Hi! For the web shop we want a walking plush puppy on a leash: a small chihuahua in a pink dress, with a big bow on her head, for children from three up. The child holds the leash and presses a button in its handle. The puppy then steps along on her four legs, turns her head, wags her tail and barks for a set time, or until a second press stops her. She needn't steer. The leash should be at least half a metre long, and the button shouldn't need more than 3 N.

Plan for 100,000 a year, at no more than 7 dollars ex works without cells. Without the leash she must stay within 280 mm high, 260 mm long and 200 mm wide, because that's the room in our shipping carton, and under 450 g with cells, to stay in the cheap parcel band. She runs on 4.5 V from ordinary cells that any shop sells, walks at least four hours on a set, and does at least 50 mm a second on hard floors and short rugs. Getting at the cells must take a screwdriver.

Returns are what eat our margin on toys like this. Children hold a leg while it walks, or bend it by hand, and that mustn't break the drive. Hair and fluff mustn't stop her either. Eyes, nose, leash, head and paws have to take the 90 N pull of EN 71-1. And she has to arrive working after the carton has been dropped from a metre, since there's no shop assistant to swap a dead one.

The designer's answer:

**What the puppy has to withstand**

At the 450 g limit she weighs 4.4 N. I allow a drag of half her weight on a rug, so the pushing feet must give 2.2 N. The hardest case is a child's hand: 90 N at a paw, 74 mm below its pivot. In a carton drop at an assumed 50 times gravity, a head of about 67 g pushes with 33 N, so the 90 N pull governs the neck too.

**Design decisions**

1. **One motor for legs, head and tail.** Separate motors for head and tail would add two gear trains, two drivers and about 17 g for each motor. Nothing in the brief needs the three movements to be independent. One size 130 motor turns one crank shaft, and the cost aim settles it.

2. **Stiff legs with one-way feet.** Each front leg hangs on a pivot. A crank pin with a throw of 4 mm runs in a slot 19 mm above it, so the leg swings asin(4/19) = 12° each way. A link on each side drives the rear leg the opposite way, and the cranks stand 180° apart, so diagonal legs move together. Plain rubber feet would only rock her on the spot, as half the feet push back while the others push forward. Each foot therefore has a 17 mm roller with a ratchet and pawl that lets it roll forward only. Jointed knees would need more pivots in every leg.

3. **Four gear stages, 81 to 1.**
   - Needed at the crank: the faster of the two pushing feet carries the drag, so the legs take up to 2.2 N × 74 mm × 4/15 = 43 mN m in mid-step. Head and tail need an estimated 1.6 N at the slide, × 2.5 mm = 4 mN m. Together that is a peak of 47 mN m, and about half of it on average.
   - Available: 0.7 mN m × 81 × 0.65 = 37 mN m steadily. Through the peaks the motor slows down and pulls harder, up to 80 mN m on half-used cells.
   - Three stages would give 0.7 × 27 = 19 mN m before losses, and 10,500/27 = 389 turns a minute, which is a scurry.
   - The board pulses the motor, which brings the crank down to about 100 turns a minute.

4. **A clutch between gears and crank.** With the pin at its lowest, 90 N at a paw puts 90 × 74/15 = 444 N on it. That is 1.8 N m on the shaft and 237 N on one tooth of module 0.5, which would break it. The output gear therefore runs free and is pressed by a spring against a ring with six ridges. I estimate slip at 58 mN m, or 46 to 74 depending on friction. At 58 that lies above the 47 of walking on a rug and below the 80 at which the motor stalls; at the low end, 46, it may click on a rug.

5. **Steel links.** A rear paw pulled forward with 90 N loads its link with 90 × 74/9.1 = 730 N at the back end of the swing. A 5.5 × 2 mm steel strip, 96 mm between eyes, buckles at π² × 210,000 × 3.67/96.1² = 820 N. The same section in acetal would buckle near 11 N.

6. **The head sits on a turret, not on its drive shaft.** A 90 N side pull at mid-head, 33 mm above the neck post's upper bearing, would put about 57 MPa into the hollow 8.6 mm post, more than ABS bears. The head's cup therefore turns on a 26.3 mm turret of the torso, where the same pull gives about 19 MPa even if the turret's two halves bend separately. The post turns the head and holds it down. An eccentric moves a slide 2.5 mm each way; its pins turn the neck by 9° on a 15 mm arm and the tail by 17° on an 8 mm arm.

7. **Eyes, nose and leash lock from behind.** Eyes and nose have 5 mm stems with a barb and a lock washer. At the barb's neck, 90 N over 8.8 mm² is 10 MPa. The leash is knotted under a 2.8 mm hole in the back, and the 7 mm knot bears with 90/32 = 2.8 MPa. Glued eyes would hang on the pile of the plush.

8. **Three AA cells, low between the legs.** Walking draws about 0.3 A. AAA cells of 1 Ah would last 3.3 hours, which is too short; AA cells of 2 Ah last 6.7. The door has two tabs and one captive screw.

9. **A wired button.** The leash needs a cord anyway, so a two-core cord carries the signal. A radio handle would need its own cells and transmitter. The tactile switch closes at 1.6 N. The board ends the run by its timer or at a second press.

10. **Closed mechanics under sewn plush.** The gearbox has a lid, and a cover on each flank shuts in crank, link and hips. The covers also stop the front legs about 1° beyond their swing and keep the links on their studs. Paw caps close the feet, so only the tread shows.

**Making 100,000 a year**

- Torso, gearbox, neck, paw caps, covers, battery bay, pod, eyes and nose: injection-moulded ABS, with nominal walls of 1.2 to 1.6 mm on most shells, draft, and screw bosses cored from behind. It costs less than acetal and takes tapping screws directly.
- Legs: moulded nylon with 30% glass. A sideways pull of 90 N at a paw gives an estimated 45 MPa in the thigh, about where common ABS yields; this nylon bears about 100 MPa even when moist.
- Gears, clutch ring, cranks, eccentric, slide, rollers and pawls: moulded acetal, because they rub.
- Tail lever: moulded PP. Lock washers: moulded nylon. Loop handle: moulded TPU.
- Crank shaft: 3 mm hexagon bar, so it drives its hubs without keys. Leg axles: headed from wire. Springs: coiled from spring wire.
- Links and cell contacts: stamped from steel strip.
- Plush, velour and satin: cut flat; panels that are seamed get 5 mm of seam allowance.
- Bought: motor, 28 mm speaker, switches, cells, pins, clips, O-ring tyres, plugs, 2.3 mm screws and filling.

**Wiring**

The main board carries four sockets, for cells, motor, speaker and leash. No plug mates with another lead's socket. The slide switch and a resettable fuse lie in the positive lead. The speaker leads have a spare loop, so they can be plugged in with the shells side by side.

**Order of assembly**

1. Build motor, clutch shaft and gearbox; fit contacts and switch to the bay; build the four feet.
2. Lay board, slide, neck post, tail lever, bay, gearbox and the knotted cord into the right shell. Plug in, and close it with the left shell.
3. Screw on the head's cup. Fit cranks, legs, axles, links and covers, and test the walk before any cloth goes on.
4. Add wadding, sleeves and skin. Tie the neck band under the cup's flange, then fit the head, the dress and the bow.
5. Knot and solder the cord's far end, which has been threaded through each layer as it went on, and close the pod. Put in the cells and test again.

The owner can change the cells. Any other repair to the puppy means opening a seam.

**Check against the brief**

- Size: met; 250 mm high, about 230 long and 170 wide, where 280, 260 and 200 are allowed.
- Mass: met by estimate, about 400 g with cells, under the 450 g limit.
- Leash length: met, about 0.6 m for at least 0.5. Supply: met, 4.5 V. Screwdriver for the cells: met.
- Button: met at its middle, 1.6 N of at most 3; a press near its edge is to be tested.
- Speed: to be tested. The ratchet can lose a tooth, 4.9 mm, of each 27.5 mm step, which leaves 2 × 22.6 × 100/60 = 75 mm/s on a hard floor. On a rug, a clutch at the low end of its range may slip. Its spring and ridges have to be set anew, so that it always slips between 47 and 80 mN m.
- Four hours a set: to be tested; 6.7 expected.
- 90 N pulls: missed by the front legs' slotted heads, and to be tested on every other part, seams included. A front paw pulled back from the end of its stride presses one wall of the slot against the crank pin with 90 × 74/18.6 = 358 N. Taken alone, as a beam of 3.1 × 2.5 mm held at both ends of the slot's straight 8.6 mm, that wall would see 96 MPa, about all that the legs' nylon bears. A rear paw pulled forward loads the same wall through its link with 730 × 10/18.6 = 392 N, which makes it 105 MPa. Before release the wall and the web behind it have to be worked out anew, within the room that the side cover leaves; the model doesn't have this yet. The wear against the legs' glass is to be tested too, both of the acetal crank pins and of the ABS torso walls in which the legs' hubs turn.
- Held or bent leg: to be tested, as the clutch's slip depends on friction. At the end of a stride the clutch can't give way, and crank pin, slotted head and cover take the load. The head fails its sum above, so it must be strengthened for this case too.
- Fluff: to be tested. Gears and linkage are shut in, but hair can still wind in past the tyres, which have 0.25 mm of gap to the sole. If that stops a roller, the foot needs a guard or a way to clean it, which the model doesn't have.
- One-metre drop: to be tested.
- 7 dollars: not costed; parts, moulds and sewing time have to be priced before release. One motor, a wired button, ABS and mostly one size of screw serve it; the hand sewing and the legs' glass-filled nylon work against it.

design.py (build123d, millimetres) builds the pieces and their assembly, and ends with product, the parts list, where each made piece names the folder of its shop programs. Its other words: bodies: what moves as one, the first standing still; joins: how the copies of a body hold; joints: a tree, each at 0 in the pose drawn; holds_by: the pair that keeps a setting, or hand, or load; stops: copies that meet at the end of a range; loops: pins that close a linkage; couples: gears, screws, belts and cables; followers: pushed along until they touch; rolls: how it runs on the floor; springs: their two ends; cables: drawn only; order: each copy with the way it comes from, and how far; show: about six seconds of the product at work; along: threaded on before the wire is fixed; slings: cloth or cord fast to two bodies; yearly: how many are made in a year; spec: the ratings, loads, sizes and flows of such a product; drives: what moves each axis. Part 1 of 3:

FILE: design.py
"""Walking plush puppy on a leash. It looks along -y, and its left side is +x."""

import math
from functools import cache

from build123d import *


# ---- Axes. Pairs are (y, z).
WHEELBASE, PIVOT_Z = 94, 74
FRONT_PIVOT, REAR_PIVOT = (0, PIVOT_Z), (WHEELBASE, PIVOT_Z)
CRANK_RISE, THROW, LINK_ARM = 19, 4, 10  # the legs swing 12 degrees each way
SWING = math.degrees(math.asin(THROW / CRANK_RISE))
LEG_STOP = SWING + 1  # within the linkage's play, a leg meets its stop on the side cover
CRANK = (0, PIVOT_Z + CRANK_RISE)
NECK_Y, TAIL_Y = -6, 102  # both axes stand upright
SLIDE_THROW, NECK_ARM, TAIL_ARM = 2.5, 15, 8  # the head turns 9 degrees each way, the tail 17

# ---- Cloth. Rows run along y: y, half width, lowest z, highest z, fullness (2 is an ellipse), z of the widest line.
PLUSH, VELOUR, SATIN = 1.5, 1.0, 0.5
ALLOWANCE = 5  # panels are cut flat with this beyond each stitch line; they are drawn as sewn, without it
SEAM = 0.1  # between two layers that lie on each other
RING_TURN = 359  # a strip's ends are butted to a ring with a flatlock seam, which takes no allowance
HEAD = [(-51, 16, 139, 176, 2, 155), (-47, 27, 126, 185, 2.1, 152), (-41, 37, 121, 193, 2.2, 155), (-31, 44, 120, 199, 2.3, 158), (-17, 46, 121, 201, 2.3, 160)]
NAPE_DEPTH, NAPE_POLE = 42, 158
EAR_SEAM_Y, MUZZLE_SEAM_Y, BROW_SEAM_X = -8, -47, 12
MUZZLE = [(-42, 25, 127, 186, 2.1, 151), (-47, 26, 126, 185, 2.1, 150), (-53, 27, 127, 184, 2.1, 150)]
MUZZLE_DEPTH, MUZZLE_POLE, DART_DEPTH = 23, 167, 1.3  # the dart is the seam from the nose to the chin
EYE = Plane((26, -41, 179), z_dir=(0.45, -0.85, 0.3), x_dir=(0.85, 0.45, 0))
NOSE = Plane((0, -70, 176.5), z_dir=(0, -0.8, 0.6), x_dir=(1, 0, 0))
EYE_D, PUPIL_D, EYE_RISE = 23, 17, 8
LID_T, LID_DROP, LID_END, LID_TURN = 0.6, 3, 4.5, 35  # the moulded upper lid, which slants outward
NOSE_ROWS, NOSE_RISE = [(-2, -9.8, 9.8, -8.5, 8, 2, 2.5), (2, -9.3, 9.3, -8, 7.5, 2, 2.5)], 6
STEM_D, STEM_L, STEM_BORE, STEM_HOLE, BARB = 5, 10.5, 2, 5.3, 0.55
WASHER_D, WASHER_T, WASHER_FLANGE, FINGER_T, SQUEEZE = 12, 7.2, 2, 1.1, 0.4
BARB_Z = SQUEEZE - PLUSH - WASHER_T
# The room inside an ear, along the ear: station, front, back, lowest, highest, fullness, widest line
EAR = [(-4, -13, 12, -23, 21, 2.2, 0), (6, -8, 12, -19, 17, 2.2, 0), (17, -5, 11, -13, 15, 2.2, 2), (28, -6, 8, -7, 17, 2.2, 6)]
EAR_TIP, EAR_POLE, EAR_HOOD, LINING_START = 14, 8, 20, 1.5  # the hood is the angle by which the lower edge folds over
EAR_PLACE = Location((38, -7, 169), (8, -17, -4))
# The room inside a wing of the bow, along its middle, in the same order
BOW = [(0, -6.5, 6.5, -7, 6.5, 2, 0), (7, -5.5, 5.5, -9, 4.5, 2.1, -2), (16, -4, 4, -17, 16, 2.8, 0), (26, -4, 4, -28, 27, 3, 0), (34, -3.5, 3.5, -37, 33, 3, 0)]
BOW_END, BOW_PLEAT, BOW_RAISE, BOW_ROOT = 14, 2.5, 21, 3
BOW_PLACE = Location((0, 12.8, 200.6), (-13, -12, -12))
BAND_D, BAND_W = 18, 12
LABEL = [(-1, -42), (8, -80), (9.5, -80), (16, -30), (17, 0), (0, -10)]
LABEL_PLACE = Location((55, -9, 170), (90, 0, 0))
BODY = [(-12, 35, 61, 118, 2.7, 86), (2, 37, 55, 118, 2.9, 82), (20, 38, 50, 118, 3.4, 81), (44, 38, 46, 118, 3.3, 81), (66, 39, 44, 118, 3.2, 79), (80, 43, 41, 118, 3, 73), (93, 45, 38, 117, 3, 69)]
CHEST_DEPTH, CHEST_POLE, RUMP_DEPTH, RUMP_POLE = 20, 102, 31, 92
BELLY_Z = 55.7  # the skin ends here, on the belly gusset
GUSSET_Z = BELLY_Z - SEAM - PLUSH
# The gusset's left edge and the hole for a rear leg: x, y, radius
GUSSET = [(0, 4.2), (14, 6.5), (18.5, 11), (25.5, 14.3), (29, 14.8, 2), (30.5, 23, 20), (32, 32, 30), (35, 64, 60), (42, 82, 40), (44, 95, 30), (41, 107, 12), (33, 114.5, 20), (0, 118.5)]
HIP_HOLE = (20.5, 35.5, 14.5, 3)  # inner x, outer x, half length, corner
WAIST_TILT = 34
WAIST = Location((0, 46, 85), (-WAIST_TILT, 0, 0))  # its y axis runs along the skirt
SIDE_SEAM_X, PLACKET_W, PLACKET_END_Y, PLACKET_TOP = 26, 9, 18, 112
COLLAR_D, COLLAR_Z, COLLAR_FRONT, COLLAR_BACK = 46, 116.1, 7.5, 10.5
COLLAR = Plane(Location((0, NECK_Y, COLLAR_Z), (8, 0, 0)))
NECK_BAND_D, NECK_BAND_Z, NECK_BAND_H = 33, 113, 23
TIE_Z, TIE_W, TIE_SQUEEZE = 133.6, 2.5, 0.4
CUFF_D, CUFF_SEAM = 36, 90  # its seam lies at the rear
CUFF_EDGES = [(-6, 0.3), (-5, 3.8), (-2, 7), (0, 10), (0, 13.2), (0, 13.6), (0, 13.2), (0, 13.6), (0, 16.2), (0, 16.6), (-1, 11.2), (-5, 3.5)]  # lower and upper, evenly round from the seam; the upper lies on the chest
CUFF = Plane(Location((29, 0, 54), (0, -26, 0)))
SKIRT = [(-3, 38, -44, 40, 3, -4), (3, 44, -47, 47, 3, -4), (12, 56, -56, 54, 2.7, -2), (23, 69, -69, 62, 2.5, 2), (37, 82, -84, 70, 2.3, 7)]
SKIRT_L, HEM_W, GATHERS, GATHER_DEPTH, SKIRT_TUCK = 34, 4, 18, 3.4, 26  # the tuck lifts the hem between the legs
# Left leg sleeves, upward: z, inner x, outer x, front y, back y, fullness, widest line
PAW = [(3, 23, 41, -14, 7, 3, -4), (6, 20, 44, -18.2, 9.5, 3, -4), (11, 17, 47, -23, 12, 2.3, -5), (18, 18, 46, -19, 12, 2.3, -3)]
FRONT_SLEEVE = [*PAW, (27, 19, 43, -12, 11, 2.3, 0), (42, 18, 43, -12, 12, 2.3, 0)]  # from there on it follows its armhole
REAR_SLEEVE = [*PAW, (27, 19, 43, -12, 13, 2.3, 1), (42, 18, 43, -14, 14, 2.4, 0), (50, 18, 42, -16.5, 16.5, 3, 0), (58, 18, 41, -17, 17, 3.2, 0)]
HEM_Z, PADDING_TOP, WRINKLE = 6.1, 44, 0.7
SLEEVE_SEAM, CREASE = 235, 0.6  # the seams run down the inner front and the outer back of each leg
SHOULDER, SHOULDER_D, SHOULDER_ROWS = Plane(Location((29, 0, 54), (0, -20, 0))), 28, (56, 62, 70, 80)  # where a front sleeve is set into the skin
SCOOP_AT, SCOOP_D, SCOOP_RISE = (5, 0, 95.7), 76, 17  # the sleeve's head is cut to the curve of the chest
# The tail, from its root: station, left, right, back, front, fullness, widest line
TAIL = [(-8, -8, 8, -8, 8, 2, 0), (8, -8, 8, -8, 8, 2, 0), (22, -9, 9, -9, 9, 2, 0), (40, -9, 9, -4, 14, 2, 5), (54, -7, 7, 3, 18, 2, 10)]
TAIL_TIP, TAIL_HOLE_D, TAIL_START, TAIL_SLANT = 8, 16, -4.4, 11  # its root is cut on a slant, to reach the skin all round
TAIL_ROOT = Plane((0, 120, 105), x_dir=(-1, 0, 0), z_dir=(0, 0.6, 0.8))
LEASH_Y, CORD_D = 63, 2.8

# ---- Mouldings. Those that are drawn from the side have x along the dog's y, y along its z, and z along its x.
SIDE = Location(Plane.YZ)
WALL, RIB, DRAFT, WALL_DRAFT, PLAY, SLACK, LEAD_IN = 1.6, 1.2, 0.6, 1, 0.2, 0.3, 0.3
SCREW_D, SCREW_L, SCREW_HEAD, PILOT, SCREW_HOLE, BOSS_D, WELL_D = 2.3, 8, 4.4, 1.9, 2.6, 4.8, 4.9
FLANGED_L, FLANGE_D, FLANGE_T = 5, 7, 0.6  # the washer-head screws
SCREW_NECK_D, SCREW_NECK_L, KEEPER_D, KEEPER_T = 1.7, 2, 4.5, 0.4  # a washer on its neck keeps the door's screw in the door
SHAFT_CLIP, AXLE_CLIP, CLIP_T, GROOVE_W = (2.3, 6), (3.2, 7), 0.6, 0.65  # E-clips, DIN 6799: groove and outside diameter
CORE_D = 2.8  # long bosses are cored from behind

# Torso
TORSO_HALF, TORSO_FRONT, TORSO_REAR, TORSO_LOW, TORSO_TOP, TORSO_EDGE = 23, -20, 112, 65, 111, 4
TORSO_CORNERS = (12, 10, 5, 7)
TORSO_IN = TORSO_HALF - WALL
TORSO_SCREWS = [(-9, 77), (-15.5, 96), (56.5, 78.5), (56.5, 98.5), (101, 86)]
SPIGOT, HEAD_SEAT = 1, 2.8
TURRET_D, TURRET_TOP, PLINTH, PLINTH_H = 26.3, 127, (-13, 10, 19), 1.6  # the plinth thickens the back under the turret: front y, rear y, half width
GUIDES = [(17, False), (94, True)]  # y of each guide rib, and whether it passes under the slide
KNOT_WEBS = [(LEASH_Y - 4.5, TORSO_SCREWS[3][1]), (LEASH_Y + 4.5, 103.6)]  # y and lower edge of the two webs that take the leash's pull
SHELF_Z, SHELF_FRONT, TAIL_WINDOW = 96, 97.5, (97.8, 104, 5.8)
SPEAKER_AT, SPEAKER_X, SPEAKER_TURN, GRILLE_D, GRILLE_PITCH = (76, 91.5), 17.4, 12, 2.4, 3.6
BOARD_AT, BOARD_X, BOARD_L, BOARD_W, BOARD_T = (79, 88.6), -13.9, 36, 24, 1.6
BOARD_HOLES, BOARD_HOLE_D, LEAD_HOLE_D = [(-14.5, -8), (14.5, 8)], 2.7, 0.75
# No plug mates with another lead's socket, and the supply's is too wide to enter any: place on the board, series, poles
SOCKETS = {"supply": ((13, -8), "PH", 3), "motor": ((-13, 0), "PH", 2), "speaker": ((4, -8), "ZH", 2), "leash": ((-13, 8), "ZH", 3)}

# Side covers over crank, link and hips. Corners (y, z, radius) of the rim and of the narrower outer face
COVER_T, COVER_KNEE, COVER_X = 1.2, 29.4, 33.8
COVER_RIM = [(-12.3, 73, 2), (17, 71, 3), (25, BELLY_Z, 3), (112, BELLY_Z, 2), (108, 83, 6), (68, 83.5, 20), (12.3, 94, 3), (12.3, 104.4, 7), (-12.3, 104.4, 7)]
COVER_FACE = [(-9.3, 77, 2), (21, 73.5, 3), (30, 63, 3), (111, 55.9, 2), (106, 82, 6), (67.5, 82.5, 20), (10, 93.5, 3), (4, 98, 4), (-9.3, 93, 5)]
COVER_SCREWS, COVER_SEAT = [(25, 86.9), (68, 78.7)], 29.5

# Gearbox: four stages of 10 to 30 teeth give 81 to 1
MODULE, PINION_TEETH, WHEEL_TEETH, SHIFT, BACKLASH = 0.5, 10, 30, 0.5, 0.1
PINION_ROOT, PINION_TIP, WHEEL_ROOT, WHEEL_TIP, WHEEL_FLARE = 2, 3.2, 6.6, 7.8, 0.1
# From the crank to the motor. The output mesh stands 0.1 close, as its load opens it by the play of the crank shaft.
GEAR_AXES = [CRANK, (9.9, CRANK[1]), (19.9, CRANK[1]), (27.9, CRANK[1] - 6), (37.9, CRANK[1] - 6)]
MOTOR_AT = GEAR_AXES[-1]
WHEEL_T, OUTPUT_T, PINION_L, LONG_PINION_L, MOTOR_PINION_L = 2.5, 3.5, 6, 7.6, 4
WHEEL_X = [3.6, 10, 13.2, 16.4]  # inner faces of the output gear and of the three compound wheels
GEAR_PIN_D, GEAR_PIN_L, GEAR_PIN_SEAT, GEAR_BORE, GEAR_BOSS_D = 2, 16, 5.1, 2.1, 3.85
GEAR_PIN_X = [x - PINION_L - PLAY - GEAR_PIN_SEAT for x in WHEEL_X]
CASE = [(-10.4, 103, 4), (-10.4, 86, 4), (14, 73.6, 4), (51, 73.6, 4), (51, 103, 4)]
CASE_WALL, CASE_FLOOR_X, CASE_RIM_X, MOTOR_X = 1.5, -11.4, 19.7, 10.2
CASE_SCREWS = [(15, 80.6), (47, 99), (47, 77)]
SHAFT_AF, SHAFT_L, GRIP = 3, 49, 0.05  # hexagon bar; bores on it are smaller by GRIP, so that they don't rattle
HUB_D, HUB_X, CRANK_D, CRANK_X, CRANK_T, CRANK_PIN_D = 6, 17, 14, 23.4, 2.2, 5
ECCENTRIC_D, ECCENTRIC_T, JOURNAL_D, JOURNAL_L = 11, 3.6, 8, 5.8
ECCENTRIC_X = CASE_FLOOR_X - 2 * PLAY
CLUTCH_D, CLUTCH_T, CLUTCH_HUB_D, CLUTCH_HUB_L, CLUTCH_TEETH, CLUTCH_TOOTH = 12, 1.5, 5.6, 7, 6, 0.8
# The spring gives 6.4 N on the ridges' crests: the clutch slips at 0.058 N m (0.046 to 0.074 at a friction of 0.1 to 0.3), and the motor stalls at 0.08 on half-used cells
CLUTCH_SPRING = dict(wire=0.6, outer=7.6, active_coils=4, free_length=15.5, fitted_length=9.6)
SHAFT_GROOVES = [ECCENTRIC_X - ECCENTRIC_T - GROOVE_W, WHEEL_X[0] + OUTPUT_T + CLUTCH_T]  # their clips take the spring's thrust

# Slide, neck and tail
SLIDE_Z, SLIDE_T, SLIDE_W, SLIDE_PIN_D, PRONG_T, PRONG_L = 103.3, 2.5, 6, 3, 4.4, 15
ARM_Z, ARM_T, ARM_W = SLIDE_Z + SLIDE_T + 0.3, 2.8, 7.6
POST_D, POST_AF, TAIL_POST_D, TAIL_FORK_W, TAIL_CORE_D, TAIL_CORE_Z = 8.6, 6.6, 4.4, 6.4, 4, 100
FORK_ROOT, FORK_R = 6, 1.5  # the tail's fork ends close behind the slide's pin, in a round root
TAIL_STUB, TUBE_D, TUBE_START, TUBE_L = 4, 6, -3, 35  # stations along the tail
CUP_D, CUP_TOP, CUP_FLANGE_D, BLADE_W, BLADE_H, BLADE_T = 30, 137.6, 40, 24, 26, 2

# Legs
LEG_X, LEG_T, LEG_W, RIM_IN, RIM_OUT, RIM_T, RIM_TOP, TOE_Y = 26, 2.5, 13, 3.5, 7.9, 1.5, 52, -14.5
HIP_OUT, HIP_RIB_OUT, LEG_HUB_D, LEG_HUB_X, HEAD_W = 30, 32.4, 11, 17.5, 11.4
FRONT_THIGH, REAR_THIGH, THIGH_CHANNEL = [(6, 46), (8.3, 51), (8.3, 80), (6.5, 85)], [(6, 46), (8.5, 51), (9.6, BELLY_Z), (11, 62), (11, 65), (7, 80.5)], 7.6
# The front leg's head and the web behind its slot, likewise. The web ties the slot's walls together, and reaches so high that the crank pin never meets its edge.
LEG_HEAD, LEG_WEB, WEB_T = [(8.2, 80), (8.2, 84), (HEAD_W / 2, 96)], [(7.9, 80), (4.4, 97, 1)], 1.2
# Slots that core the thighs from inside: y0, y1, z0, z1
FRONT_SLOTS = [(5.2, 7, 68.5, 79.5), (-7, -5.2, 68.5, 79.5)]
REAR_SLOTS = [(-1.5, 1.5, 52.4, 68.2), (5, 6.9, 52.4, 76.6), (-6.9, -5, 52.4, 76.6), (-3.8, 3.8, 45, 50.2)]
SOLE_Z, SOLE_T, SOLE_IN, SOLE_OUT, SOLE_TOE, SOLE_HEEL, SOLE_CORNER = 4.6, 1.4, 20, 43.3, -17.8, 8.3, 6
ANKLE_Z, CAP_SCREW_Z, CAP_T = 29, 24, 1.5
LEG_AXLE_D, AXLE_HEAD_D, AXLE_HEAD_T, AXLE_END = 4, 7, 1.4, 2.1
STUD_D, STUD_L, STUD_SEAT, LINK_T, LINK_W, LINK_EYE_D = 6.5, 2.4, 0.3, 2, 5.5, 11.2  # the link buckles at 820 N; 90 N at a rear paw gives 680
TYRE_BORE, TYRE_CORD, TYRE_STRETCH, TYRE_GAP = 12, 2.5, 0.4, 0.25  # an O-ring; the gap lies between the stretched ring and the sole
ROLLER_D, ROLLER_Y, DRUM_D, DRUM_W = TYRE_BORE + 2 * TYRE_CORD, -4, 14.8, 5
SPINDLE_D, SPINDLE_L, PAWL_PIN_L, PIN_X = 3, 16, 8, 23  # steel pins; both begin at PIN_X
RATCHET_TEETH, RATCHET_TIP, RATCHET_ROOT, RATCHET_W = 11, 5, 3.8, 2.5
PAWL_AT, PAWL_STOP_AT, PAWL_PIN_D, PAWL_HUB_D, PAWL_T, PAWL_FINGER = (5, 7), (0.4, 10.2), 2, 4.4, 2.2, 1.2  # from the roller's spindle
ROLLER_AT = (ROLLER_Y, ROLLER_D / 2 - PIVOT_Z)  # from the leg's pivot
LEG_OUT = LEG_X + LEG_T
AXLE_GRIP, CAP_X, SOLE_TOP = 2 * (HIP_OUT + PLAY), LEG_OUT + RIM_OUT, SOLE_Z + SOLE_T

# Battery bay for three AA cells (IEC LR6, 14.5 x 50.5 at most), drawn from the middle of its rim
BAY_Y, BAY_Z = 47.5, 54
CELL_D, CELL_L, CELL_PITCH, CELL_Z = 14.3, 50.3, 14.5, 9
CELL_SPRING = dict(wire=0.5, outer=5.5, active_coils=3, free_length=7.5, fitted_length=4.5)
CONTACT_T, CONTACT_W, CONTACT_H, TAG_W, TAG_X, TAG_FOLD = 0.4, 12, 13, 2.4, 4.2, 1.3
BAY_IN = (CELL_L + CELL_SPRING["fitted_length"]) / 2 + CONTACT_T
BAY_HALF, BAY_END, BAY_H, BAY_WALL, BAY_FLANGE_Z = 23.5, BAY_IN + 1.5, 18, 1.5, 13
TAG_RISE = BAY_WALL - 0.1
PORCH_HALF, PORCH_FRONT, PORCH_REAR, BAY_FLANGE = 12, -34.5, 48.5, 3
DOOR_T, DOOR_SCREW_Y, DOOR_TAB_W, DOOR_TAB_L, SWITCH_Y = 1.5, 33.5, 4.6, 2, 42.5
PORCH_FLOOR = DOOR_T + 0.1
SWITCH_SCREWS = [(side * 5.2, 36.5) for side in (1, -1)]  # their washer heads hold the switch in its pocket

# Leash pod, drawn from the middle of its underside; the cord leaves toward -y
POD_PLACE = Location((-92, 78, 0), (0, 0, 10))
POD_W, POD_L, POD_H, POD_CORNER, POD_EDGE = 35, 52, 19, 12, 7
POD_SCREWS = [(-7, -18), (7, -18), (0, 19.5)]
BUTTON_W, BUTTON_L, BUTTON_CORNER, BUTTON_RISE, BUTTON_FLANGE, BUTTON_RIDGES = 19, 28, 7, 3.5, 1.2, (0, 3.5, 7)
BUTTON_PLAY = 0.5  # under the cover, so that the button never holds the switch down
LOOP_W, LOOP_L, LOOP_CORNER, LOOP_D = 71, 35, 17, 4.2
POD_BOARD_Z, POD_BOARD_L, POD_BOARD_W, POD_BOARD_SCREW, POD_PADS = 8.7, 24, 18, 8.5, (1.8, -6.5)

# Bought units, as their data sheets give them
MOTOR_D, MOTOR_FLATS, MOTOR_L, MOTOR_TABS, MOTOR_SHAFT, MOTOR_SHAFT_L, MOTOR_BOSS, MOTOR_BOSS_H, MOTOR_TAB_X = 20.1, 15.1, 25, 3, 2, 9, 6.1, 1.6, 6.6
SPEAKER_D, SPEAKER_H, SPEAKER_RIM, SPEAKER_GASKET, SPEAKER_TRAY, SPEAKER_FLOOR, SPEAKER_CUP, SPEAKER_SHEET, SPEAKER_VENT = 28, 5, 2, 0.6, 2.6, 22, 13.5, 0.5, 2.2
SPEAKER_PADS = [(side * SPEAKER_CUP / 10, -(SPEAKER_FLOOR + SPEAKER_CUP) / 4, -SPEAKER_TRAY - SPEAKER_SHEET - 0.6) for side in (-1, 1)]
SWITCH_L, SWITCH_W, SWITCH_H, SWITCH_LEVER, SWITCH_TRAVEL, SWITCH_PITCH = 12.7, 6.9, 8, (4, 3, 4), 4, 4.7
TACT_W, TACT_H, TACT_BODY, TACT_BUTTON, TACT_PINS, TACT_TRAVEL = 6, 5, 3.5, 3.5, (6.5, 4.5), 0.25
# JST headers: pitch, length beyond the end pins, width, height, the pins' distance from the middle, and height with the plug
JST = {"PH": (2, 1.95, 4.5, 6, 0.55, 8), "ZH": (1.5, 1.5, 3.5, 4.5, 0.45, 5.6)}
KNOT_D, KNOT_L = 7, 5
UP = (Align.CENTER, Align.CENTER, Align.MIN)
DOWN = (Align.CENTER, Align.CENTER, Align.MAX)


# ---- Soft shapes
def across(rows):
    """Rows that are the same to the left and right, with both of their sides."""
    return [(s, -half, half, *rest) for s, half, *rest in rows]


def dome(row, depth, pole, full=2.0):
    """Rows that close a body over depth beyond row; its tip lies at the height pole."""
    s, a0, a1, b0, b1, n, mid = row
    rows, middle = [], (a0 + a1) / 2
    for angle in (22, 42, 58, 71, 82, 87)[: 6 if a1 - a0 > 30 else 5]:
        size, out = math.cos(math.radians(angle)) ** (2 / full), math.sin(math.radians(angle)) ** (2 / full)
        rows.append((s + depth * out, *(middle + (a - middle) * size for a in (a0, a1)), *(pole + (b - pole) * size for b in (b0, b1)), 2 + (n - 2) * size**0.5, pole + (mid - pole) * size))
    return rows


def even(rows, count):
    """count rows at even steps, on curves that pass through the given ones and never overshoot them."""
    steps = [math.hypot(b[0] - a[0], max(abs(v - u) for u, v in zip(a[1:5], b[1:5]))) for a, b in zip(rows, rows[1:])]
    rates = [[(v - u) / h for u, v in zip(a, b)] for a, b, h in zip(rows, rows[1:], steps)]
    slopes = [rates[0], *([2 * p * q / (p + q) if p * q > 0 else 0 for p, q in zip(a, b)] for a, b in zip(rates, rates[1:])), rates[-1]]
    out = []
    for i in range(count):
        s, k = i * sum(steps) / (count - 1), 0
        while k < len(steps) - 1 and s > steps[k]:
            s, k = s - steps[k], k + 1
        t, h = s / steps[k], steps[k]
        out.append([(1 + 2 * t) * (1 - t) ** 2 * a + t * (1 - t) ** 2 * h * p + t * t * (3 - 2 * t) * b + t * t * (t - 1) * h * q for a, b, p, q in zip(rows[k], rows[k + 1], slopes[k], slopes[k + 1])])
    return out


def outline(row, points, folds):
    """Points (station, across, up) round one row; folds(station, turn) moves each across and up."""
    s, a0, a1, b0, b1, n, mid = row
    out = []
    for k in range(points):
        turn = 2 * math.pi * k / points
        reach = (abs(math.cos(turn)) ** n + abs(math.sin(turn)) ** n) ** (-1 / n)
        u, v = reach * math.cos(turn), reach * math.sin(turn)
        shift = folds(s, turn) if folds else (0, 0)
        out.append(Vector(s, (a0 + a1 + (a1 - a0) * u) / 2 + shift[0], (b0 + b1 + (b1 - b0) * v) / 2 + (mid - (b0 + b1) / 2) * (1 - v * v) + shift[1]))
    return out


def soft_body(rows, axes, grow=0.0, count=24, points=24, folds=None):
    """A smooth solid through rows, thicker all round by grow. axes names the directions of station, across and up."""
    rings = [outline(row, points, folds) for row in even(sorted(rows), count)]
    wires = []
    for k, ring in enumerate(rings):
        near = min(max(k, 1), count - 2)
        along = [(c - a) / 2 + (a - b * 2 + c) * (k - near) for a, b, c in zip(*rings[near - 1 : near + 2])]
        moved = [p + (ring[(i + 1) % points] - ring[i - 1]).cross(along[i]).normalized() * grow for i, p in enumerate(ring)]
        if k in (0, count - 1):
            moved = [Vector(sum(q.X for q in moved) / points, p.Y, p.Z) for p in moved]
        placed = [Vector(*(tuple(p)[axes.index(axis)] for axis in "xyz")) for p in moved]
        wires.append(Wire([Edge.make_spline(placed, periodic=True, parameters=list(range(points + 1)))]))
    return Solid.make_loft(wires)


def seat(plane, d, grow):
    """The dimple that an eye or the nose pulls into the cloth."""
    return Solid.make_cone(d / 2 - 0.3 * grow, d / 2 + 16, 12, plane.offset(grow))


def other_side(plane):
    """The plane's twin on the right side of the dog."""
    flip = lambda v: (-v.X, v.Y, v.Z)
    return Plane(flip(plane.origin), x_dir=flip(-plane.x_dir), z_dir=flip(plane.z_dir))


@cache
def head_form(grow=0.0):
    rows = across(HEAD)
    ball = soft_body(rows + dome(rows[-1], NAPE_DEPTH, NAPE_POLE, 2.1), "yxz", grow)
    return ball.cut(seat(EYE, EYE_D, grow), seat(other_side(EYE), EYE_D, grow))


@cache
def muzzle_form(grow=0.0):
    def dart(y, turn):
        return 0, DART_DEPTH * min(1, (y - tip) / 2) * math.exp(-(((turn - 1.5 * math.pi) / 0.14) ** 2))

    rows = across(MUZZLE)
    tip = rows[-1][0] - MUZZLE_DEPTH
    return soft_body(rows + dome(rows[-1], -MUZZLE_DEPTH, MUZZLE_POLE, 2.1), "yxz", grow, 16, 48, dart).cut(seat(NOSE, 2 * NOSE_ROWS[-1][2] - 2, grow))


@cache
def ear_form(grow=0.0):
    return soft_body(EAR + dome(EAR[-1], EAR_TIP, EAR_POLE, 2.2), "xyz", grow, 20, 28)


@cache
def bow_form(grow=0.0):
    def pleats(s, turn):
        return BOW_PLEAT * math.sin(math.pi * min(s / (BOW[-1][0] + BOW_END - 4), 1)) ** 2 * math.cos(2 * math.pi * math.sin(turn) + 0.6) * math.cos(turn), 0

    return soft_body(BOW + dome(BOW[-1], BOW_END, 0, 2.8), "xyz", grow, 30, 56, pleats)


@cache
def body_form(grow=0.0):
    rows = across(BODY)
    return soft_body(rows + dome(rows[0], -CHEST_DEPTH, CHEST_POLE, 2.3) + dome(rows[-1], RUMP_DEPTH, RUMP_POLE, 2.4), "yxz", grow, 36, 32)


@cache
def skirt_form(grow=0.0):
    def gathers(s, turn):
        out, off_top = (s - SKIRT[0][0]) / SKIRT_L, turn - math.pi / 2
        tight = math.sin(2.4 * out) * math.cos(GATHERS * (off_top + 0.07 * math.sin(5 * off_top)))
        depth = GATHER_DEPTH * (tight - out * math.cos(GATHERS / 2 * off_top)) - SKIRT_TUCK * out * math.exp(-(abs((turn - 1.5 * math.pi) / 0.4) ** 3))
        depth -= 2 * CREASE * math.exp(-((s - SKIRT_L + HEM_W) ** 2))  # the hem's line of stitches
        return depth * math.cos(turn), depth * math.sin(turn)

    return soft_body(across(SKIRT), "yxz", grow, 30, 6 * GATHERS, gathers)


@cache
def sleeve_form(rear, grow=0.0):
    def wrinkles(z, turn):
        seam = CREASE * math.exp(-((math.sin(turn - math.radians(SLEEVE_SEAM)) / 0.14) ** 2)) * min(max((PADDING_TOP + 10 - z) / 10, 0), 1)
        depth = WRINKLE * math.exp(-(((z - 33) / 14) ** 2)) * math.sin(z / 3.5 - 4 * turn + math.sin(turn)) - seam
        return depth * math.cos(turn), depth * math.sin(turn)

    axis, r = SHOULDER.z_dir, SHOULDER_D / 2
    middles = [SHOULDER.origin + axis * ((z - SHOULDER.origin.Z) / axis.Z) for z in SHOULDER_ROWS]
    shoulder = [(at.Z, at.X - r / axis.Z, at.X + r / axis.Z, -r, r, 2, 0) for at in middles]
    return soft_body(REAR_SLEEVE if rear else FRONT_SLEEVE + shoulder, "zxy", grow, 26, 46, wrinkles)


@cache
def tail_form(grow=0.0):
    return soft_body(TAIL + dome(TAIL[-1], TAIL_TIP, TAIL[-1][-1] + 2), "zxy", grow, 30, 16)


# Openings that are punched in shaped panels: plane at the punch's entry, looking along its stroke; diameter; stroke
ARMHOLES = [(plane.offset(-5), CUFF_D, 38) for plane in (CUFF, other_side(CUFF))]
SHOULDER_HOLES = [(plane.offset(-5), SHOULDER_D, 38) for plane in (SHOULDER, other_side(SHOULDER))]
SCOOP = Plane(Location(SCOOP_AT, (-90 - SCOOP_RISE, 0, 0))).offset(-35)
SCOOPS = [(plane, SCOOP_D, 75) for plane in (SCOOP, other_side(SCOOP))]
COLLAR_HOLE = (COLLAR.reverse().offset(-12), COLLAR_D, 22)
NECK_HOLE = (Plane((0, NECK_Y, 126), z_dir=(0, 0, -1)), NECK_BAND_D + 2 * SEAM, 24)
THROAT_HOLE = (Plane((0, NECK_Y, 115)), NECK_BAND_D, 22)
EYE_HOLES = [(plane.offset(-4), STEM_HOLE, 8) for plane in (EYE, other_side(EYE))]
NOSE_HOLE = (NOSE.offset(-4), STEM_HOLE, 8)
LEASH_HOLE = (Plane((0, LEASH_Y, TORSO_TOP - 1)), 4, 14)
TAIL_HOLE = (TAIL_ROOT.offset(-9), TAIL_HOLE_D, 22)

# Where a piece is sewn from several flat panels, the planes of its own seams; a dart runs along its plane's x
MIDDLE_SEAM, SHOULDER_SEAM = Plane.YZ, Plane.XZ.offset(-6)
BODY_SEAMS = [MIDDLE_SEAM, SHOULDER_SEAM, Plane.XZ.offset(-WHEELBASE)]
SLEEVE_PARTING = Plane(((PAW[-1][1] + PAW[-1][2]) / 2, 0, 0), z_dir=Vector(0, 1, 0).rotate(Axis.Z, SLEEVE_SEAM))
SLEEVE_SEAMS, MUZZLE_DART = [SLEEVE_PARTING, other_side(SLEEVE_PARTING)], Plane(NOSE.origin, x_dir=-NOSE.y_dir, z_dir=(1, 0, 0))


def punch(*holes):
    for plane, d, stroke in holes:
        add(Solid.make_cylinder(d / 2, stroke, plane), mode=Mode.SUBTRACT)


def keep_beyond(point, way):
    """Trims the piece at a plane through point, and keeps the side that way points to."""
    split(bisect_by=Plane(point, z_dir=way), keep=Keep.TOP)


@cache
def head_cloth():
    return head_form().cut(head_form(-PLUSH))


def make_cheek_panel(side=1):
    with BuildPart() as panel:
        add(head_cloth())
        keep_beyond((0, EAR_SEAM_Y, 0), (0, -1, 0))
        keep_beyond((0, MUZZLE_SEAM_Y, 0), (0, 1, 0))
        keep_beyond((side * (BROW_SEAM_X + SEAM), 0, 0), (side, 0, 0))
        punch(THROAT_HOLE, EYE_HOLES[side < 0])
    return panel.part


def make_head_gusset(chin=False):
    """The strip between the cheeks: over the brow, or under the chin."""
    with BuildPart() as panel:
        add(head_cloth())
        with Locations((0, MUZZLE_SEAM_Y, NAPE_POLE)):
            Box(2 * BROW_SEAM_X, EAR_SEAM_Y - MUZZLE_SEAM_Y, 100, align=(Align.CENTER, Align.MIN, Align.MAX if chin else Align.MIN), mode=Mode.INTERSECT)
        if chin:
            punch(THROAT_HOLE)
    return panel.part


def make_nape_panel():
    with BuildPart() as panel:
        add(head_cloth())
        keep_beyond((0, EAR_SEAM_Y + SEAM, 0), (0, 1, 0))
        punch(THROAT_HOLE)
    return panel.part


def make_muzzle_panel():
    with BuildPart() as panel:
        add(muzzle_form())
        add(muzzle_form(-PLUSH), mode=Mode.SUBTRACT)
        keep_beyond((0, MUZZLE_SEAM_Y, 0), (0, -1, 0))
        punch(NOSE_HOLE)
    return panel.part


def ear_panel(inner, thickness, start, side):
    with BuildPart() as panel:
        add(ear_form(inner + thickness))
        add(ear_form(inner), mode=Mode.SUBTRACT)
        keep_beyond((start, 0, 0), (1, 0, 0))
        keep_beyond((0, 0, 0), Vector(0, 1, 0).rotate(Axis.X, -EAR_HOOD))
        if side < 0:
            mirror(about=Plane.YZ, mode=Mode.REPLACE)
    return panel.part


def make_ear(side=1):
    return ear_panel(VELOUR + SEAM, PLUSH, 0, side)


def make_ear_lining(side=1):
    return ear_panel(0, VELOUR, LINING_START, side)


def make_bow_wing(side=1):
    """A wing is two panels, sewn round its rim. The front of one wing is also the back of the other."""
    with BuildPart() as wing:
        add(bow_form(VELOUR))
        add(bow_form(), mode=Mode.SUBTRACT)
        keep_beyond((BOW_ROOT, 0, 0), (1, 0, 0))
        keep_beyond((0, -SEAM / 2, 0), (0, -1, 0))
        if side < 0:
            mirror(about=Plane.YZ, mode=Mode.REPLACE)
    return wing.part


def cloth_ring(d, short, long):
    """A strip rolled about z, with its seam toward +x. It is short high at the seam and long opposite."""
    start = Vector(d / 2, 0, 0).rotate(Axis.Z, 180 - RING_TURN / 2)
    outside = Face.revolve(Edge.make_line(start, start + (0, 0, long + 1)), RING_TURN, Axis.Z)
    below = Solid.make_cylinder(d, d, Plane((0, 0, (short + long) / 2), z_dir=(short - long, 0, -d)))
    with BuildPart() as ring:
        thicken(outside & below, -PLUSH)
    return ring.part


def make_bow_band():
    return cloth_ring(BAND_D, BAND_W, BAND_W)


def cuff_edges(turn):
    """Heights of the cuff's lower and upper edge, turn degrees round from its seam."""
    k, t = divmod(turn * len(CUFF_EDGES) / 360, 1)
    near = [CUFF_EDGES[(int(k) + step) % len(CUFF_EDGES)] for step in (-1, 0, 1, 2)]
    return [b + t * (c - a + t * (2 * a - 5 * b + 4 * c - d + t * (3 * (b - c) + d - a))) / 2 for a, b, c, d in zip(*near)]


def make_cuff(side=1):
    turns = [180 + RING_TURN * (k / 48 - 0.5) for k in range(49)]
    edges = [Edge.make_spline([(*at_angle(CUFF_D / 2, side * turn), cuff_edges(turn)[upper]) for turn in turns], parameters=turns) for upper in (0, 1)]
    outside = Face.make_surface_from_curves(*edges[::side])
    with BuildPart() as cuff:
        thicken(outside, -PLUSH)
    return cuff.part


def make_neck_band():
    return cloth_ring(NECK_BAND_D, NECK_BAND_H, NECK_BAND_H)


def make_collar():
    return cloth_ring(COLLAR_D, COLLAR_FRONT, COLLAR_BACK)


def make_label():
    with BuildPart() as label:
        with BuildSketch():
            Polygon(*LABEL, align=None)
        extrude(amount=SATIN)
    return label.part


def make_body_skin():
    """It is drawn down over the chassis with its belly open; the shoulder holes run out into that opening."""
    with BuildPart() as skin:
        add(body_form())
        add(body_form(-PLUSH), mode=Mode.SUBTRACT)
        keep_beyond((0, 0, BELLY_Z), (0, 0, 1))
        punch(NECK_HOLE, LEASH_HOLE, TAIL_HOLE, *SHOULDER_HOLES)
    return skin.part


def gusset_outline():
    return GUSSET + [(-x, *rest) for x, *rest in GUSSET[-2:0:-1]]


def gusset_windows():
    """Corners (x, y, radius) of the window round the battery door and the switch, and of the holes for the rear legs"""
    side, end, porch, lap = BAY_HALF + SEAM, BAY_END + SEAM, PORCH_HALF + SEAM, PORCH_HALF - 3
    left = [(porch, PORCH_FRONT - SEAM), (porch, -end), (side, -end), (side, end), (lap, end), (lap, PORCH_REAR - 2)]
    bay = [(way * x, BAY_Y + y, 1) for way in (1, -1) for x, y in left[::way]]
    inner, outer, half, corner = HIP_HOLE
    return [bay, *[[(way * x, WHEELBASE + y, corner) for x, y in ((inner, -half), (outer, -half), (outer, half), (inner, half))[::way]] for way in (1, -1)]]


def make_belly_gusset():
    """It closes the belly. The skin's allowance is lapped and stitched on its edge; round the window it is glued under the side covers and the switch's porch."""
    with BuildPart() as gusset:
        with BuildSketch():
            add(plan(*gusset_outline()))
            for window in gusset_windows():
                add(plan(*window), mode=Mode.SUBTRACT)
        extrude(amount=PLUSH)
    return gusset.part


@cache
def bodice():
    return body_form(SEAM + VELOUR).cut(body_form(SEAM)).split(Plane(WAIST * Rot(-90, 0, 0)), Keep.BOTTOM)


def make_bodice_middle():
    with BuildPart() as panel:
        add(bodice())
        for side in (1, -1):
            keep_beyond((side * SIDE_SEAM_X, 0, 0), (-side, 0, 0))
        punch(COLLAR_HOLE, LEASH_HOLE, *ARMHOLES)
    return panel.part


def make_bodice_side(side=1):
    with BuildPart() as panel:
        add(bodice())
        keep_beyond((side * (SIDE_SEAM_X + SEAM), 0, 0), (side, 0, 0))
        punch(ARMHOLES[side < 0])
    return panel.part


def make_placket():
    with BuildPart() as placket:
        add(body_form(2 * SEAM + 2 * VELOUR))
        add(body_form(2 * SEAM + VELOUR), mode=Mode.SUBTRACT)
        with Locations((0, PLACKET_END_Y, PLACKET_TOP)):
            Box(PLACKET_W, 80, 80, align=(Align.CENTER, Align.MAX, Align.MAX), mode=Mode.INTERSECT)
    return placket.part


def make_skirt():
    with BuildPart() as skirt:
        add(skirt_form())
        keep_beyond((0, 0, 0), (0, 1, 0))
        keep_beyond((0, SKIRT_L, 0), (0, -1, 0))
        add(skirt_form(-VELOUR), mode=Mode.SUBTRACT)
    return skirt.part


def make_sleeve(rear=False, side=1):
    """Its hem is glued on the sole. A front sleeve is sewn into the skin's shoulder hole, a rear one under the belly gusset."""
    with BuildPart() as sleeve:
        add(sleeve_form(rear))
        add(sleeve_form(rear, -PLUSH), mode=Mode.SUBTRACT)
        keep_beyond((0, 0, HEM_Z), (0, 0, 1))
        keep_beyond((0, 0, GUSSET_Z - SEAM if rear else SHOULDER_ROWS[-1] - 4), (0, 0, -1))
        if not rear:
            punch(SCOOPS[0])
        if side < 0:
            mirror(about=Plane.YZ, mode=Mode.REPLACE)
    return sleeve.part


def make_tail_sleeve():
    with BuildPart() as sleeve:
        add(tail_form())
        add(tail_form(-PLUSH), mode=Mode.SUBTRACT)
        keep_beyond((0, 0, TAIL_START), Vector(0, 0, 1).rotate(Axis.X, TAIL_SLANT))
    return sleeve.part


# ---- Features of mouldings
def plan(*corners):
    """A flat outline through corners (x, y) or (x, y, radius)."""
    with BuildSketch() as sketch:
        Polygon(*[corner[:2] for corner in corners], align=None)
        for x, y, *radius in corners:
            if radius and radius[0] > 0:
                fillet(sketch.vertices().sort_by_distance((x, y, 0))[0], radius[0])
    return sketch.face()


def oblong(x0, x1, y0, y1, radius=0):
    return plan((x0, y0, radius), (x1, y0, radius), (x1, y1, radius), (x0, y1, radius))


def inset(face, by):
    return Face(face.outer_wire().offset_2d(-by)) if by else face


def drafted(face, z0, z1, draft=DRAFT, edge=0):
    """The outline drawn from z0 to z1. It narrows toward z1, where its edge may be rounded."""
    face = face if face.normal_at().Z > 0 else -face
    solid = Solid.extrude_taper(face, (0, 0, abs(z1 - z0)), draft) if draft else Solid.extrude(face, (0, 0, abs(z1 - z0)))
    if edge:
        solid = solid.fillet(edge, solid.faces().sort_by(Axis.Z)[-1].edges())
    return Pos(0, 0, z0) * (solid if z1 > z0 else solid.mirror(Plane.XY))


def peg(at, d, z0, z1, draft=DRAFT):
    """A round boss or core pin, d across at z0, which narrows toward z1."""
    plane, high = Plane((*at, z0), z_dir=(0, 0, z1 - z0), x_dir=(0.6, 0.8, 0)), abs(z1 - z0)
    return Solid.make_cone(d / 2, d / 2 - high * math.tan(math.radians(draft)), high, plane) if draft else Solid.make_cylinder(d / 2, high, plane)


def pivot(at, d, z0, z1, draft=DRAFT):
    """A peg that something is slipped on, with a lead-in at its end."""
    solid = peg(at, d, z0, z1, draft)
    return solid.chamfer(LEAD_IN, None, solid.faces().sort_by(Axis.Z)[-1 if z1 > z0 else 0].edges())


def bore(at, d, z0, z1, draft=0):
    """A plain seat with a lead-in at its mouth, z0."""
    return peg(at, d, z0, z1, draft).fuse(peg(at, d + 2 * LEAD_IN, z0, z0 + math.copysign(LEAD_IN + 0.1, z1 - z0), 45))


def hexagon(across_flats):
    corner = across_flats / math.sqrt(3)
    return plan(*[at_angle(corner, 60 * k) for k in range(6)])


def at_angle(radius, degrees, about=(0, 0)):
    return about[0] + radius * math.cos(math.radians(degrees)), about[1] + radius * math.sin(math.radians(degrees))


def cut(*solids):
    for solid in solids:
        add(solid, mode=Mode.SUBTRACT)


def shaft_bore(mouth, end):
    """The pressed seat on the crank shaft, with its lead-in."""
    way = math.copysign(1, end - mouth)
    cut(drafted(hexagon(SHAFT_AF - GRIP), mouth, end, 0), peg((0, 0), SHAFT_AF + 0.9, mouth, mouth + 0.6 * way, 45))


# ---- Torso
def torso_body(depth=0.0):
    """Half of the torso, depth under its outer face."""
    corners = [(TORSO_FRONT, TORSO_LOW), (TORSO_REAR, TORSO_LOW), (TORSO_REAR, TORSO_TOP), (TORSO_FRONT, TORSO_TOP)]
    side = plan(*[(*corner, radius) for corner, radius in zip(corners, TORSO_CORNERS)])
    return drafted(inset(side, depth), 0, TORSO_HALF - depth, WALL_DRAFT, TORSO_EDGE - depth)


def turret_body(depth=0.0):
    """The head's cup turns on it, and holds its halves together."""
    foot = TORSO_TOP - TORSO_CORNERS[3]
    d = TURRET_D - 2 * depth + 2 * (NECK_BAND_Z - foot) * math.tan(math.radians(DRAFT))
    round_wall = SIDE.inverse() * peg((0, NECK_Y), d, foot, TURRET_TOP + 1)
    return round_wall & drafted(oblong(NECK_Y - TURRET_D, NECK_Y + TURRET_D, foot, TURRET_TOP - depth), 0, TURRET_D)


def plinth():
    front, rear, half = PLINTH
    return drafted(oblong(front, rear, TORSO_TOP - WALL / 2, TORSO_TOP + PLINTH_H), 0, half)


def torso_wells(side):
    """The holes that run into the screw bosses from outside."""
    pilots = [peg(at, PILOT, COVER_SEAT, TORSO_HALF - 0.6) for at in COVER_SCREWS]
    if side > 0:
        return pilots + [peg(at, WELL_D + 0.4, TORSO_HALF, HEAD_SEAT) for at in TORSO_SCREWS]
    return pilots + [peg(at, CORE_D + 0.2, TORSO_HALF, SCREW_L - HEAD_SEAT + 2.5) for at in TORSO_SCREWS]


def speaker_screws():
    return [at_angle(SPEAKER_D / 2 + BOSS_D / 2 + 0.1, SPEAKER_TURN + turn, SPEAKER_AT) for turn in (0, 180)]


def board_screws():
    return [(BOARD_AT[0] + x, BOARD_AT[1] + y) for x, y in BOARD_HOLES]


def upright_notch(y, d, z0, z1):
    return Solid.make_cylinder(d / 2, z1 - z0, Plane((y, z0, 0), z_dir=(0, 1, 0), x_dir=(0, 0, -1)))


def cord_way(y, inside, outside):
    """The cord's way through a wall, flared outside so that it bends over no edge."""
    way = math.copysign(1, outside - inside)
    flare = Solid.make_cone(CORD_D / 2, CORD_D / 2 + 1, 1, Plane((y, outside - 0.6 * way, 0), z_dir=(0, way, 0), x_dir=(0, 0, -1)))
    return upright_notch(y, CORD_D, *sorted((inside, outside))).fuse(flare)

def make_torso_shell(side=1):
    root = TORSO_IN + 0.3  # bosses and ribs start inside the side wall
    rim_back = SPEAKER_X - SPEAKER_GASKET - SPEAKER_SHEET
    slide_in, slide_out = TAIL_ARM - SLIDE_W / 2, TAIL_ARM + SLIDE_W / 2
    with BuildPart() as shell:
        add([torso_body(), turret_body(), plinth()])
        cut(torso_body(WALL), turret_body(WALL).cut(torso_body(), plinth()))
        inner = [peg(at, WELL_D + 2.6 if side > 0 else BOSS_D + 0.45, root, 0 if side > 0 else -SPIGOT) for at in TORSO_SCREWS]
        inner.append(drafted(oblong(SHELF_FRONT, TORSO_REAR - WALL / 2, SHELF_Z, SHELF_Z + WALL), root, 0))
        y, z = TORSO_SCREWS[1]  # a web ties this boss to the chest
        inner.append(drafted(oblong(TORSO_FRONT + WALL / 2, y, z - 2.1, z + 2.1), root, 0))
        inner += [drafted(oblong(y - WALL / 2, y + WALL / 2, low, TORSO_TOP - WALL / 2), root, 0) for y, low in KNOT_WEBS]
        for y, under in GUIDES:
            low = SLIDE_Z - 2 if under else SLIDE_Z + 0.1
            inner.append(drafted(oblong(y - WALL / 2, y + WALL / 2, low, TORSO_TOP - WALL / 2), root, 0 if side > 0 else slide_in))
            if side > 0:  # this finger reaches across the parting, to the slide's inner edge
                inner.append(drafted(oblong(y - 0.65, y + 0.65, SLIDE_Z + 0.4, TORSO_TOP - WALL - 0.4), 0, PLAY - slide_in))
        clip = torso_body(WALL / 2).fuse(drafted(oblong(TORSO_FRONT, TORSO_REAR, TORSO_LOW, TORSO_TOP), 0, -slide_in, 0))
        add([feature & clip for feature in inner])
        add([pivot(at, BOSS_D + 0.2, TORSO_HALF, COVER_SEAT) for at in COVER_SCREWS])
        cut(*[peg(at, LEG_HUB_D + PLAY, TORSO_IN - 1, TORSO_HALF, 0) for at in (FRONT_PIVOT, REAR_PIVOT)])
        if side < 0:  # the crank's bearing; on the left, the gearbox's lid is next to the wall
            add(peg(CRANK, HUB_D + 4, root, HUB_X + 1))
        cut(peg(CRANK, HUB_D + SLACK, TORSO_HALF, HUB_X, -DRAFT), *torso_wells(side))
        if side > 0:
            for at in TORSO_SCREWS:
                cut(bore(at, BOSS_D + SLACK, 0, SPIGOT), peg(at, SCREW_HOLE, 0, HEAD_SEAT, 0))
            cut(*[peg(at, SCREW_HEAD + 2 * PLAY, TORSO_IN - 1, TORSO_HALF, 0) for at in CASE_SCREWS])  # the gearbox's screw heads keep it from turning
            add([peg(SPEAKER_AT, SPEAKER_D + 2.4, root, SPEAKER_X - 0.8), *[peg(at, BOSS_D, root, rim_back + 0.15) for at in speaker_screws()]])  # the screws bear on the speaker's rim first
            cut(peg(SPEAKER_AT, SPEAKER_D + PLAY, rim_back, SPEAKER_X, 0), peg(SPEAKER_AT, SPEAKER_D - 2.4, SPEAKER_X, TORSO_IN))
            cut(*[peg(at, PILOT, rim_back, TORSO_IN + 0.5) for at in speaker_screws()])
            grille = [SPEAKER_AT, *[at_angle(ring * GRILLE_PITCH, 60 * k / ring, SPEAKER_AT) for ring in (1, 2, 3) for k in range(6 * ring)]]
            cut(Compound([peg(at, GRILLE_D, TORSO_IN, TORSO_HALF, 0) for at in grille]))
        else:
            cut(*[peg(at, PILOT, -SPIGOT, SCREW_L - HEAD_SEAT + 1) for at in TORSO_SCREWS])
            for at in CASE_SCREWS[:2]:  # stand-offs with pegs for the gearbox
                add([peg(at, 3.9, root, 0.1 - CASE_FLOOR_X), pivot(at, CORE_D - PLAY, 0.1 - CASE_FLOOR_X, -CASE_FLOOR_X - 2.8)])
            for at in board_screws():
                add(peg(at, BOSS_D, root, -BOARD_X))
                cut(peg(at, PILOT, -BOARD_X, TORSO_IN))
            for y, under in GUIDES:
                cut(drafted(oblong(y - WALL, y + WALL, SLIDE_Z - (0.15 if under else 2), SLIDE_Z + SLIDE_T + PLAY), slide_in - 1, slide_out + PLAY))
            cut(*[drafted(oblong(y - WALL, y + WALL, SLIDE_Z - 0.5, SLIDE_Z + SLIDE_T + 0.5), 0, slide_out + 0.5) for y, _ in KNOT_WEBS])
        cut(upright_notch(NECK_Y, POST_D + SLACK, ARM_Z, TURRET_TOP), cord_way(LEASH_Y, ARM_Z, TORSO_TOP))
        cut(upright_notch(TAIL_Y, TAIL_POST_D + PLAY, SHELF_Z - 1, TORSO_TOP))
        cut(drafted(oblong(TORSO_REAR - 3, TORSO_REAR + 1, *TAIL_WINDOW[:2]), 0, TAIL_WINDOW[2]))
        cut(drafted(oblong(BAY_Y - BAY_END - 0.4, BAY_Y + BAY_END + 0.4, TORSO_LOW - 1, BAY_Z + BAY_H + 0.35), 0, TORSO_HALF + 1))
        cut(drafted(oblong(BAY_Y + PORCH_FRONT - 0.25, BAY_Y + PORCH_REAR + 0.25, TORSO_LOW - 1, TORSO_LOW + 3), 0, PORCH_HALF + 0.15))
        if side < 0:
            mirror(about=Plane.XY, mode=Mode.REPLACE)
    return shell.part


def cover_body(depth=0.0):
    rim, face = (inset(plan(*corners), depth) for corners in (COVER_RIM, COVER_FACE))
    wall = drafted(rim, TORSO_HALF, COVER_KNEE - 0.6 * depth)
    knee = wall.faces().sort_by(Axis.Z)[-1]
    return wall.fuse(Solid.make_loft([knee.outer_wire(), (Pos(0, 0, COVER_X - depth) * face).outer_wire()], ruled=True))


def cover_wells():
    return [peg(at, WELL_D, COVER_X, COVER_SEAT + WALL) for at in COVER_SCREWS]


def swung(half, drop):
    """How far the edge of a thigh gets from its pivot, drop below it, when the leg is at its stop."""
    return half / math.cos(math.radians(LEG_STOP)) + drop * math.tan(math.radians(LEG_STOP))


def make_side_cover(side=1):
    """It keeps cloth and fingers off the linkage, and the link on its studs. The walls round the front leg's head and the ends of the rear notch are the legs' stops."""
    front, rear = swung(FRONT_THIGH[1][0], PIVOT_Z - COVER_RIM[1][1]) + PLAY, swung(REAR_THIGH[2][0], PIVOT_Z - BELLY_Z)
    half = WELL_D / 2 + 1.25
    with BuildPart() as cover:
        add(cover_body())
        cut(cover_body(COVER_T))
        for y, z in COVER_SCREWS:  # each boss is tied to the upper wall
            boss = plan((y - half, z - half, half - 0.1), (y + half, z - half, half - 0.1), (y + half, z + 2 * half), (y - half, z + 2 * half))
            add(drafted(boss, COVER_X - COVER_T / 2, TORSO_HALF + SLACK) & cover_body(COVER_T / 2))
        cut(*cover_wells(), *[peg(at, SCREW_HOLE, COVER_SEAT, COVER_X, 0) for at in COVER_SCREWS])
        cut(*[bore(at, BOSS_D + 0.4, TORSO_HALF + SLACK, COVER_SEAT, DRAFT) for at in COVER_SCREWS])
        cut(drafted(oblong(-front, front, COVER_RIM[1][1] - 1, PIVOT_Z + 5), TORSO_HALF, COVER_X - COVER_T))
        cut(drafted(oblong(WHEELBASE - rear, WHEELBASE + rear, BELLY_Z - 1, BELLY_Z + 5), TORSO_HALF, COVER_X - COVER_T, 0.5))  # for the rear thigh and the link's eye
        cut(drafted(oblong(BAY_Y - BAY_END - 2, BAY_Y + BAY_END + 0.4, BAY_Z, BAY_Z + BAY_H + 2), TORSO_HALF, BAY_HALF + 0.1, 0))
        if side < 0:
            mirror(about=Plane.XY, mode=Mode.REPLACE)
    return cover.part


# ---- Gearbox
def motor_outline(more=0.0):
    with BuildSketch() as sketch:
        Circle(MOTOR_D / 2 + more)
        Rectangle(MOTOR_FLATS + 2 * more, 2 * MOTOR_D, mode=Mode.INTERSECT)
    return sketch.face()


def case_body():
    back = MOTOR_X - MOTOR_L - CASE_WALL
    cup = drafted(Pos(*MOTOR_AT) * motor_outline(CASE_WALL + 0.1), CASE_FLOOR_X, back)
    return drafted(plan(*CASE), CASE_RIM_X, CASE_FLOOR_X, WALL_DRAFT).fuse(cup)


def case_wells():
    screws = [peg(at, CORE_D, CASE_FLOOR_X, CASE_RIM_X - SCREW_L - 1) for at in CASE_SCREWS]
    return screws + [peg(at, CORE_D - 0.4, MOTOR_X - MOTOR_L - CASE_WALL, x - RIB) for at, x in zip(GEAR_AXES[1:4], GEAR_PIN_X[1:])]


def make_gearbox_case():
    floor, back = CASE_FLOOR_X + CASE_WALL, MOTOR_X - MOTOR_L
    with BuildPart() as case:
        add(case_body())
        cut(drafted(inset(plan(*CASE), CASE_WALL), CASE_RIM_X, floor, WALL_DRAFT))
        for at in CASE_SCREWS:
            add(peg(at, BOSS_D + 1, floor, CASE_RIM_X))
            cut(peg(at, PILOT, CASE_RIM_X, CASE_RIM_X - SCREW_L + 0.5))
        for at, x, wheel, pinion in zip(GEAR_AXES[1:4], GEAR_PIN_X[1:], WHEEL_X[1:], (LONG_PINION_L, PINION_L, PINION_L)):
            add(peg(at, GEAR_BOSS_D + 0.45, floor, wheel - pinion - PLAY))
            cut(bore(at, GEAR_PIN_D - GRIP / 2, wheel - pinion - PLAY, x))
        cut(*case_wells())
        add(peg(CRANK, JOURNAL_D + 3, floor, floor + 2))
        cut(peg(CRANK, JOURNAL_D + PLAY, CASE_FLOOR_X, floor + 2, 0))
        cut(drafted(Pos(*MOTOR_AT) * motor_outline(0.12), floor, back))  # the seat of a 130 motor, 20.1 x 15.1 over its whole length
        cut(peg(MOTOR_AT, MOTOR_BOSS + 0.1, back, back - CASE_WALL, 0))
        cut(*[peg((MOTOR_AT[0], MOTOR_AT[1] + way * MOTOR_TAB_X), 3.2, back, back - CASE_WALL, 0) for way in (1, -1)])
    return case.part


def make_gearbox_lid():
    with BuildPart() as lid:
        add(drafted(plan(*CASE), CASE_RIM_X, CASE_RIM_X + CASE_WALL, 0))
        for at, x in zip(GEAR_AXES[1:4], WHEEL_X[1:]):
            add(peg(at, GEAR_BOSS_D + 0.15, CASE_RIM_X, x + WHEEL_T + PLAY))
            cut(bore(at, GEAR_PIN_D + GRIP, x + WHEEL_T + PLAY, x + WHEEL_T + 2.8))
        add(peg(CRANK, HUB_D + 3, CASE_RIM_X, HUB_X))
        cut(peg(CRANK, HUB_D + PLAY, HUB_X, CASE_RIM_X + CASE_WALL))
        for turn in (70, 110, 250, 290):  # four fingers centre the motor's can and hold it down
            add(peg(at_angle(MOTOR_D / 2, turn, MOTOR_AT), 3.6, CASE_RIM_X, MOTOR_X - 2.8))
        cut(peg(MOTOR_AT, MOTOR_D + 0.1, MOTOR_X, MOTOR_X - 3, 0))
        add(peg(at_angle(MOTOR_FLATS / 2 + 1.75, 0, MOTOR_AT), 3.6, CASE_RIM_X, MOTOR_X - 2.8))  # a fifth, on its flat, keeps the pinion in mesh
        cut(*[peg(at, SCREW_HOLE, CASE_RIM_X, CASE_RIM_X + CASE_WALL, 0) for at in CASE_SCREWS])
    return lid.part


def teeth(count, shift, root, tip, flare=0.0):
    """An involute gear's outline, 20 degrees, with a tooth on +x. Each flank stands out by flare at its root."""
    involute = lambda a: math.tan(a) - a
    pitch, pressure = MODULE * count / 2, math.radians(20)
    base = pitch * math.cos(pressure)
    thick = MODULE * (math.pi / 2 + 2 * shift * math.tan(pressure)) - BACKLASH / 2
    half = lambda r: math.degrees(thick / (2 * pitch) + involute(pressure) - involute(math.acos(min(base / r, 1))) + (flare / root if r < base else 0))
    with BuildSketch() as sketch:
        with BuildLine():
            for k in range(count):
                middle = 360 * k / count
                for way in (-1, 1):
                    flank = [at_angle(r, middle + way * half(r)) for r in (root, base, (2 * base + tip) / 3, tip)]
                    Line(*flank[:2])
                    ThreePointArc(*flank[1:])
                Line(at_angle(tip, middle - half(tip)), at_angle(tip, middle + half(tip)))
                Line(at_angle(root, middle + half(root)), at_angle(root, middle + 360 / count - half(root)))
        make_face()
    return sketch.face()


def pinion_teeth():
    return teeth(PINION_TEETH, SHIFT, PINION_ROOT, PINION_TIP)


def wheel_teeth():
    return teeth(WHEEL_TEETH, -SHIFT, WHEEL_ROOT, WHEEL_TIP, WHEEL_FLARE)


def make_motor_pinion():
    with BuildPart() as pinion:
        extrude(pinion_teeth(), MOTOR_PINION_L, dir=(0, 0, 1))
        cut(bore((0, 0), MOTOR_SHAFT - 0.04, 0, MOTOR_PINION_L))
    return pinion.part


def make_compound_gear(pinion=PINION_L):
    with BuildPart() as gear:
        extrude(wheel_teeth(), WHEEL_T, dir=(0, 0, 1))
        extrude(pinion_teeth(), pinion, dir=(0, 0, -1))
        cut(bore((0, 0), GEAR_BORE, -pinion, WHEEL_T))
    return gear.part


def clutch_teeth(z, more=0.0):
    """Radial ridges under the face at z, with flanks of 45 degrees."""
    crest, deep = 0.3 + more, CLUTCH_TOOTH + more
    with BuildSketch(Plane.YZ.offset(CLUTCH_HUB_D / 2 + 1 - 2 * more)) as section:
        Polygon((-crest, z - deep), (crest, z - deep), (crest + deep, z), (-crest - deep, z), align=None)
    ridge = Solid.extrude(section.sketch.face(), (1.8 + 4 * more, 0, 0))
    return [ridge.rotate(Axis.Z, 360 * k / CLUTCH_TEETH) for k in range(CLUTCH_TEETH)]


def make_output_gear():
    with BuildPart() as gear:
        extrude(wheel_teeth(), OUTPUT_T, dir=(0, 0, 1))
        cut(peg((0, 0), CLUTCH_HUB_D + 0.15, 0, OUTPUT_T, 0), *clutch_teeth(OUTPUT_T, 0.04))
    return gear.part
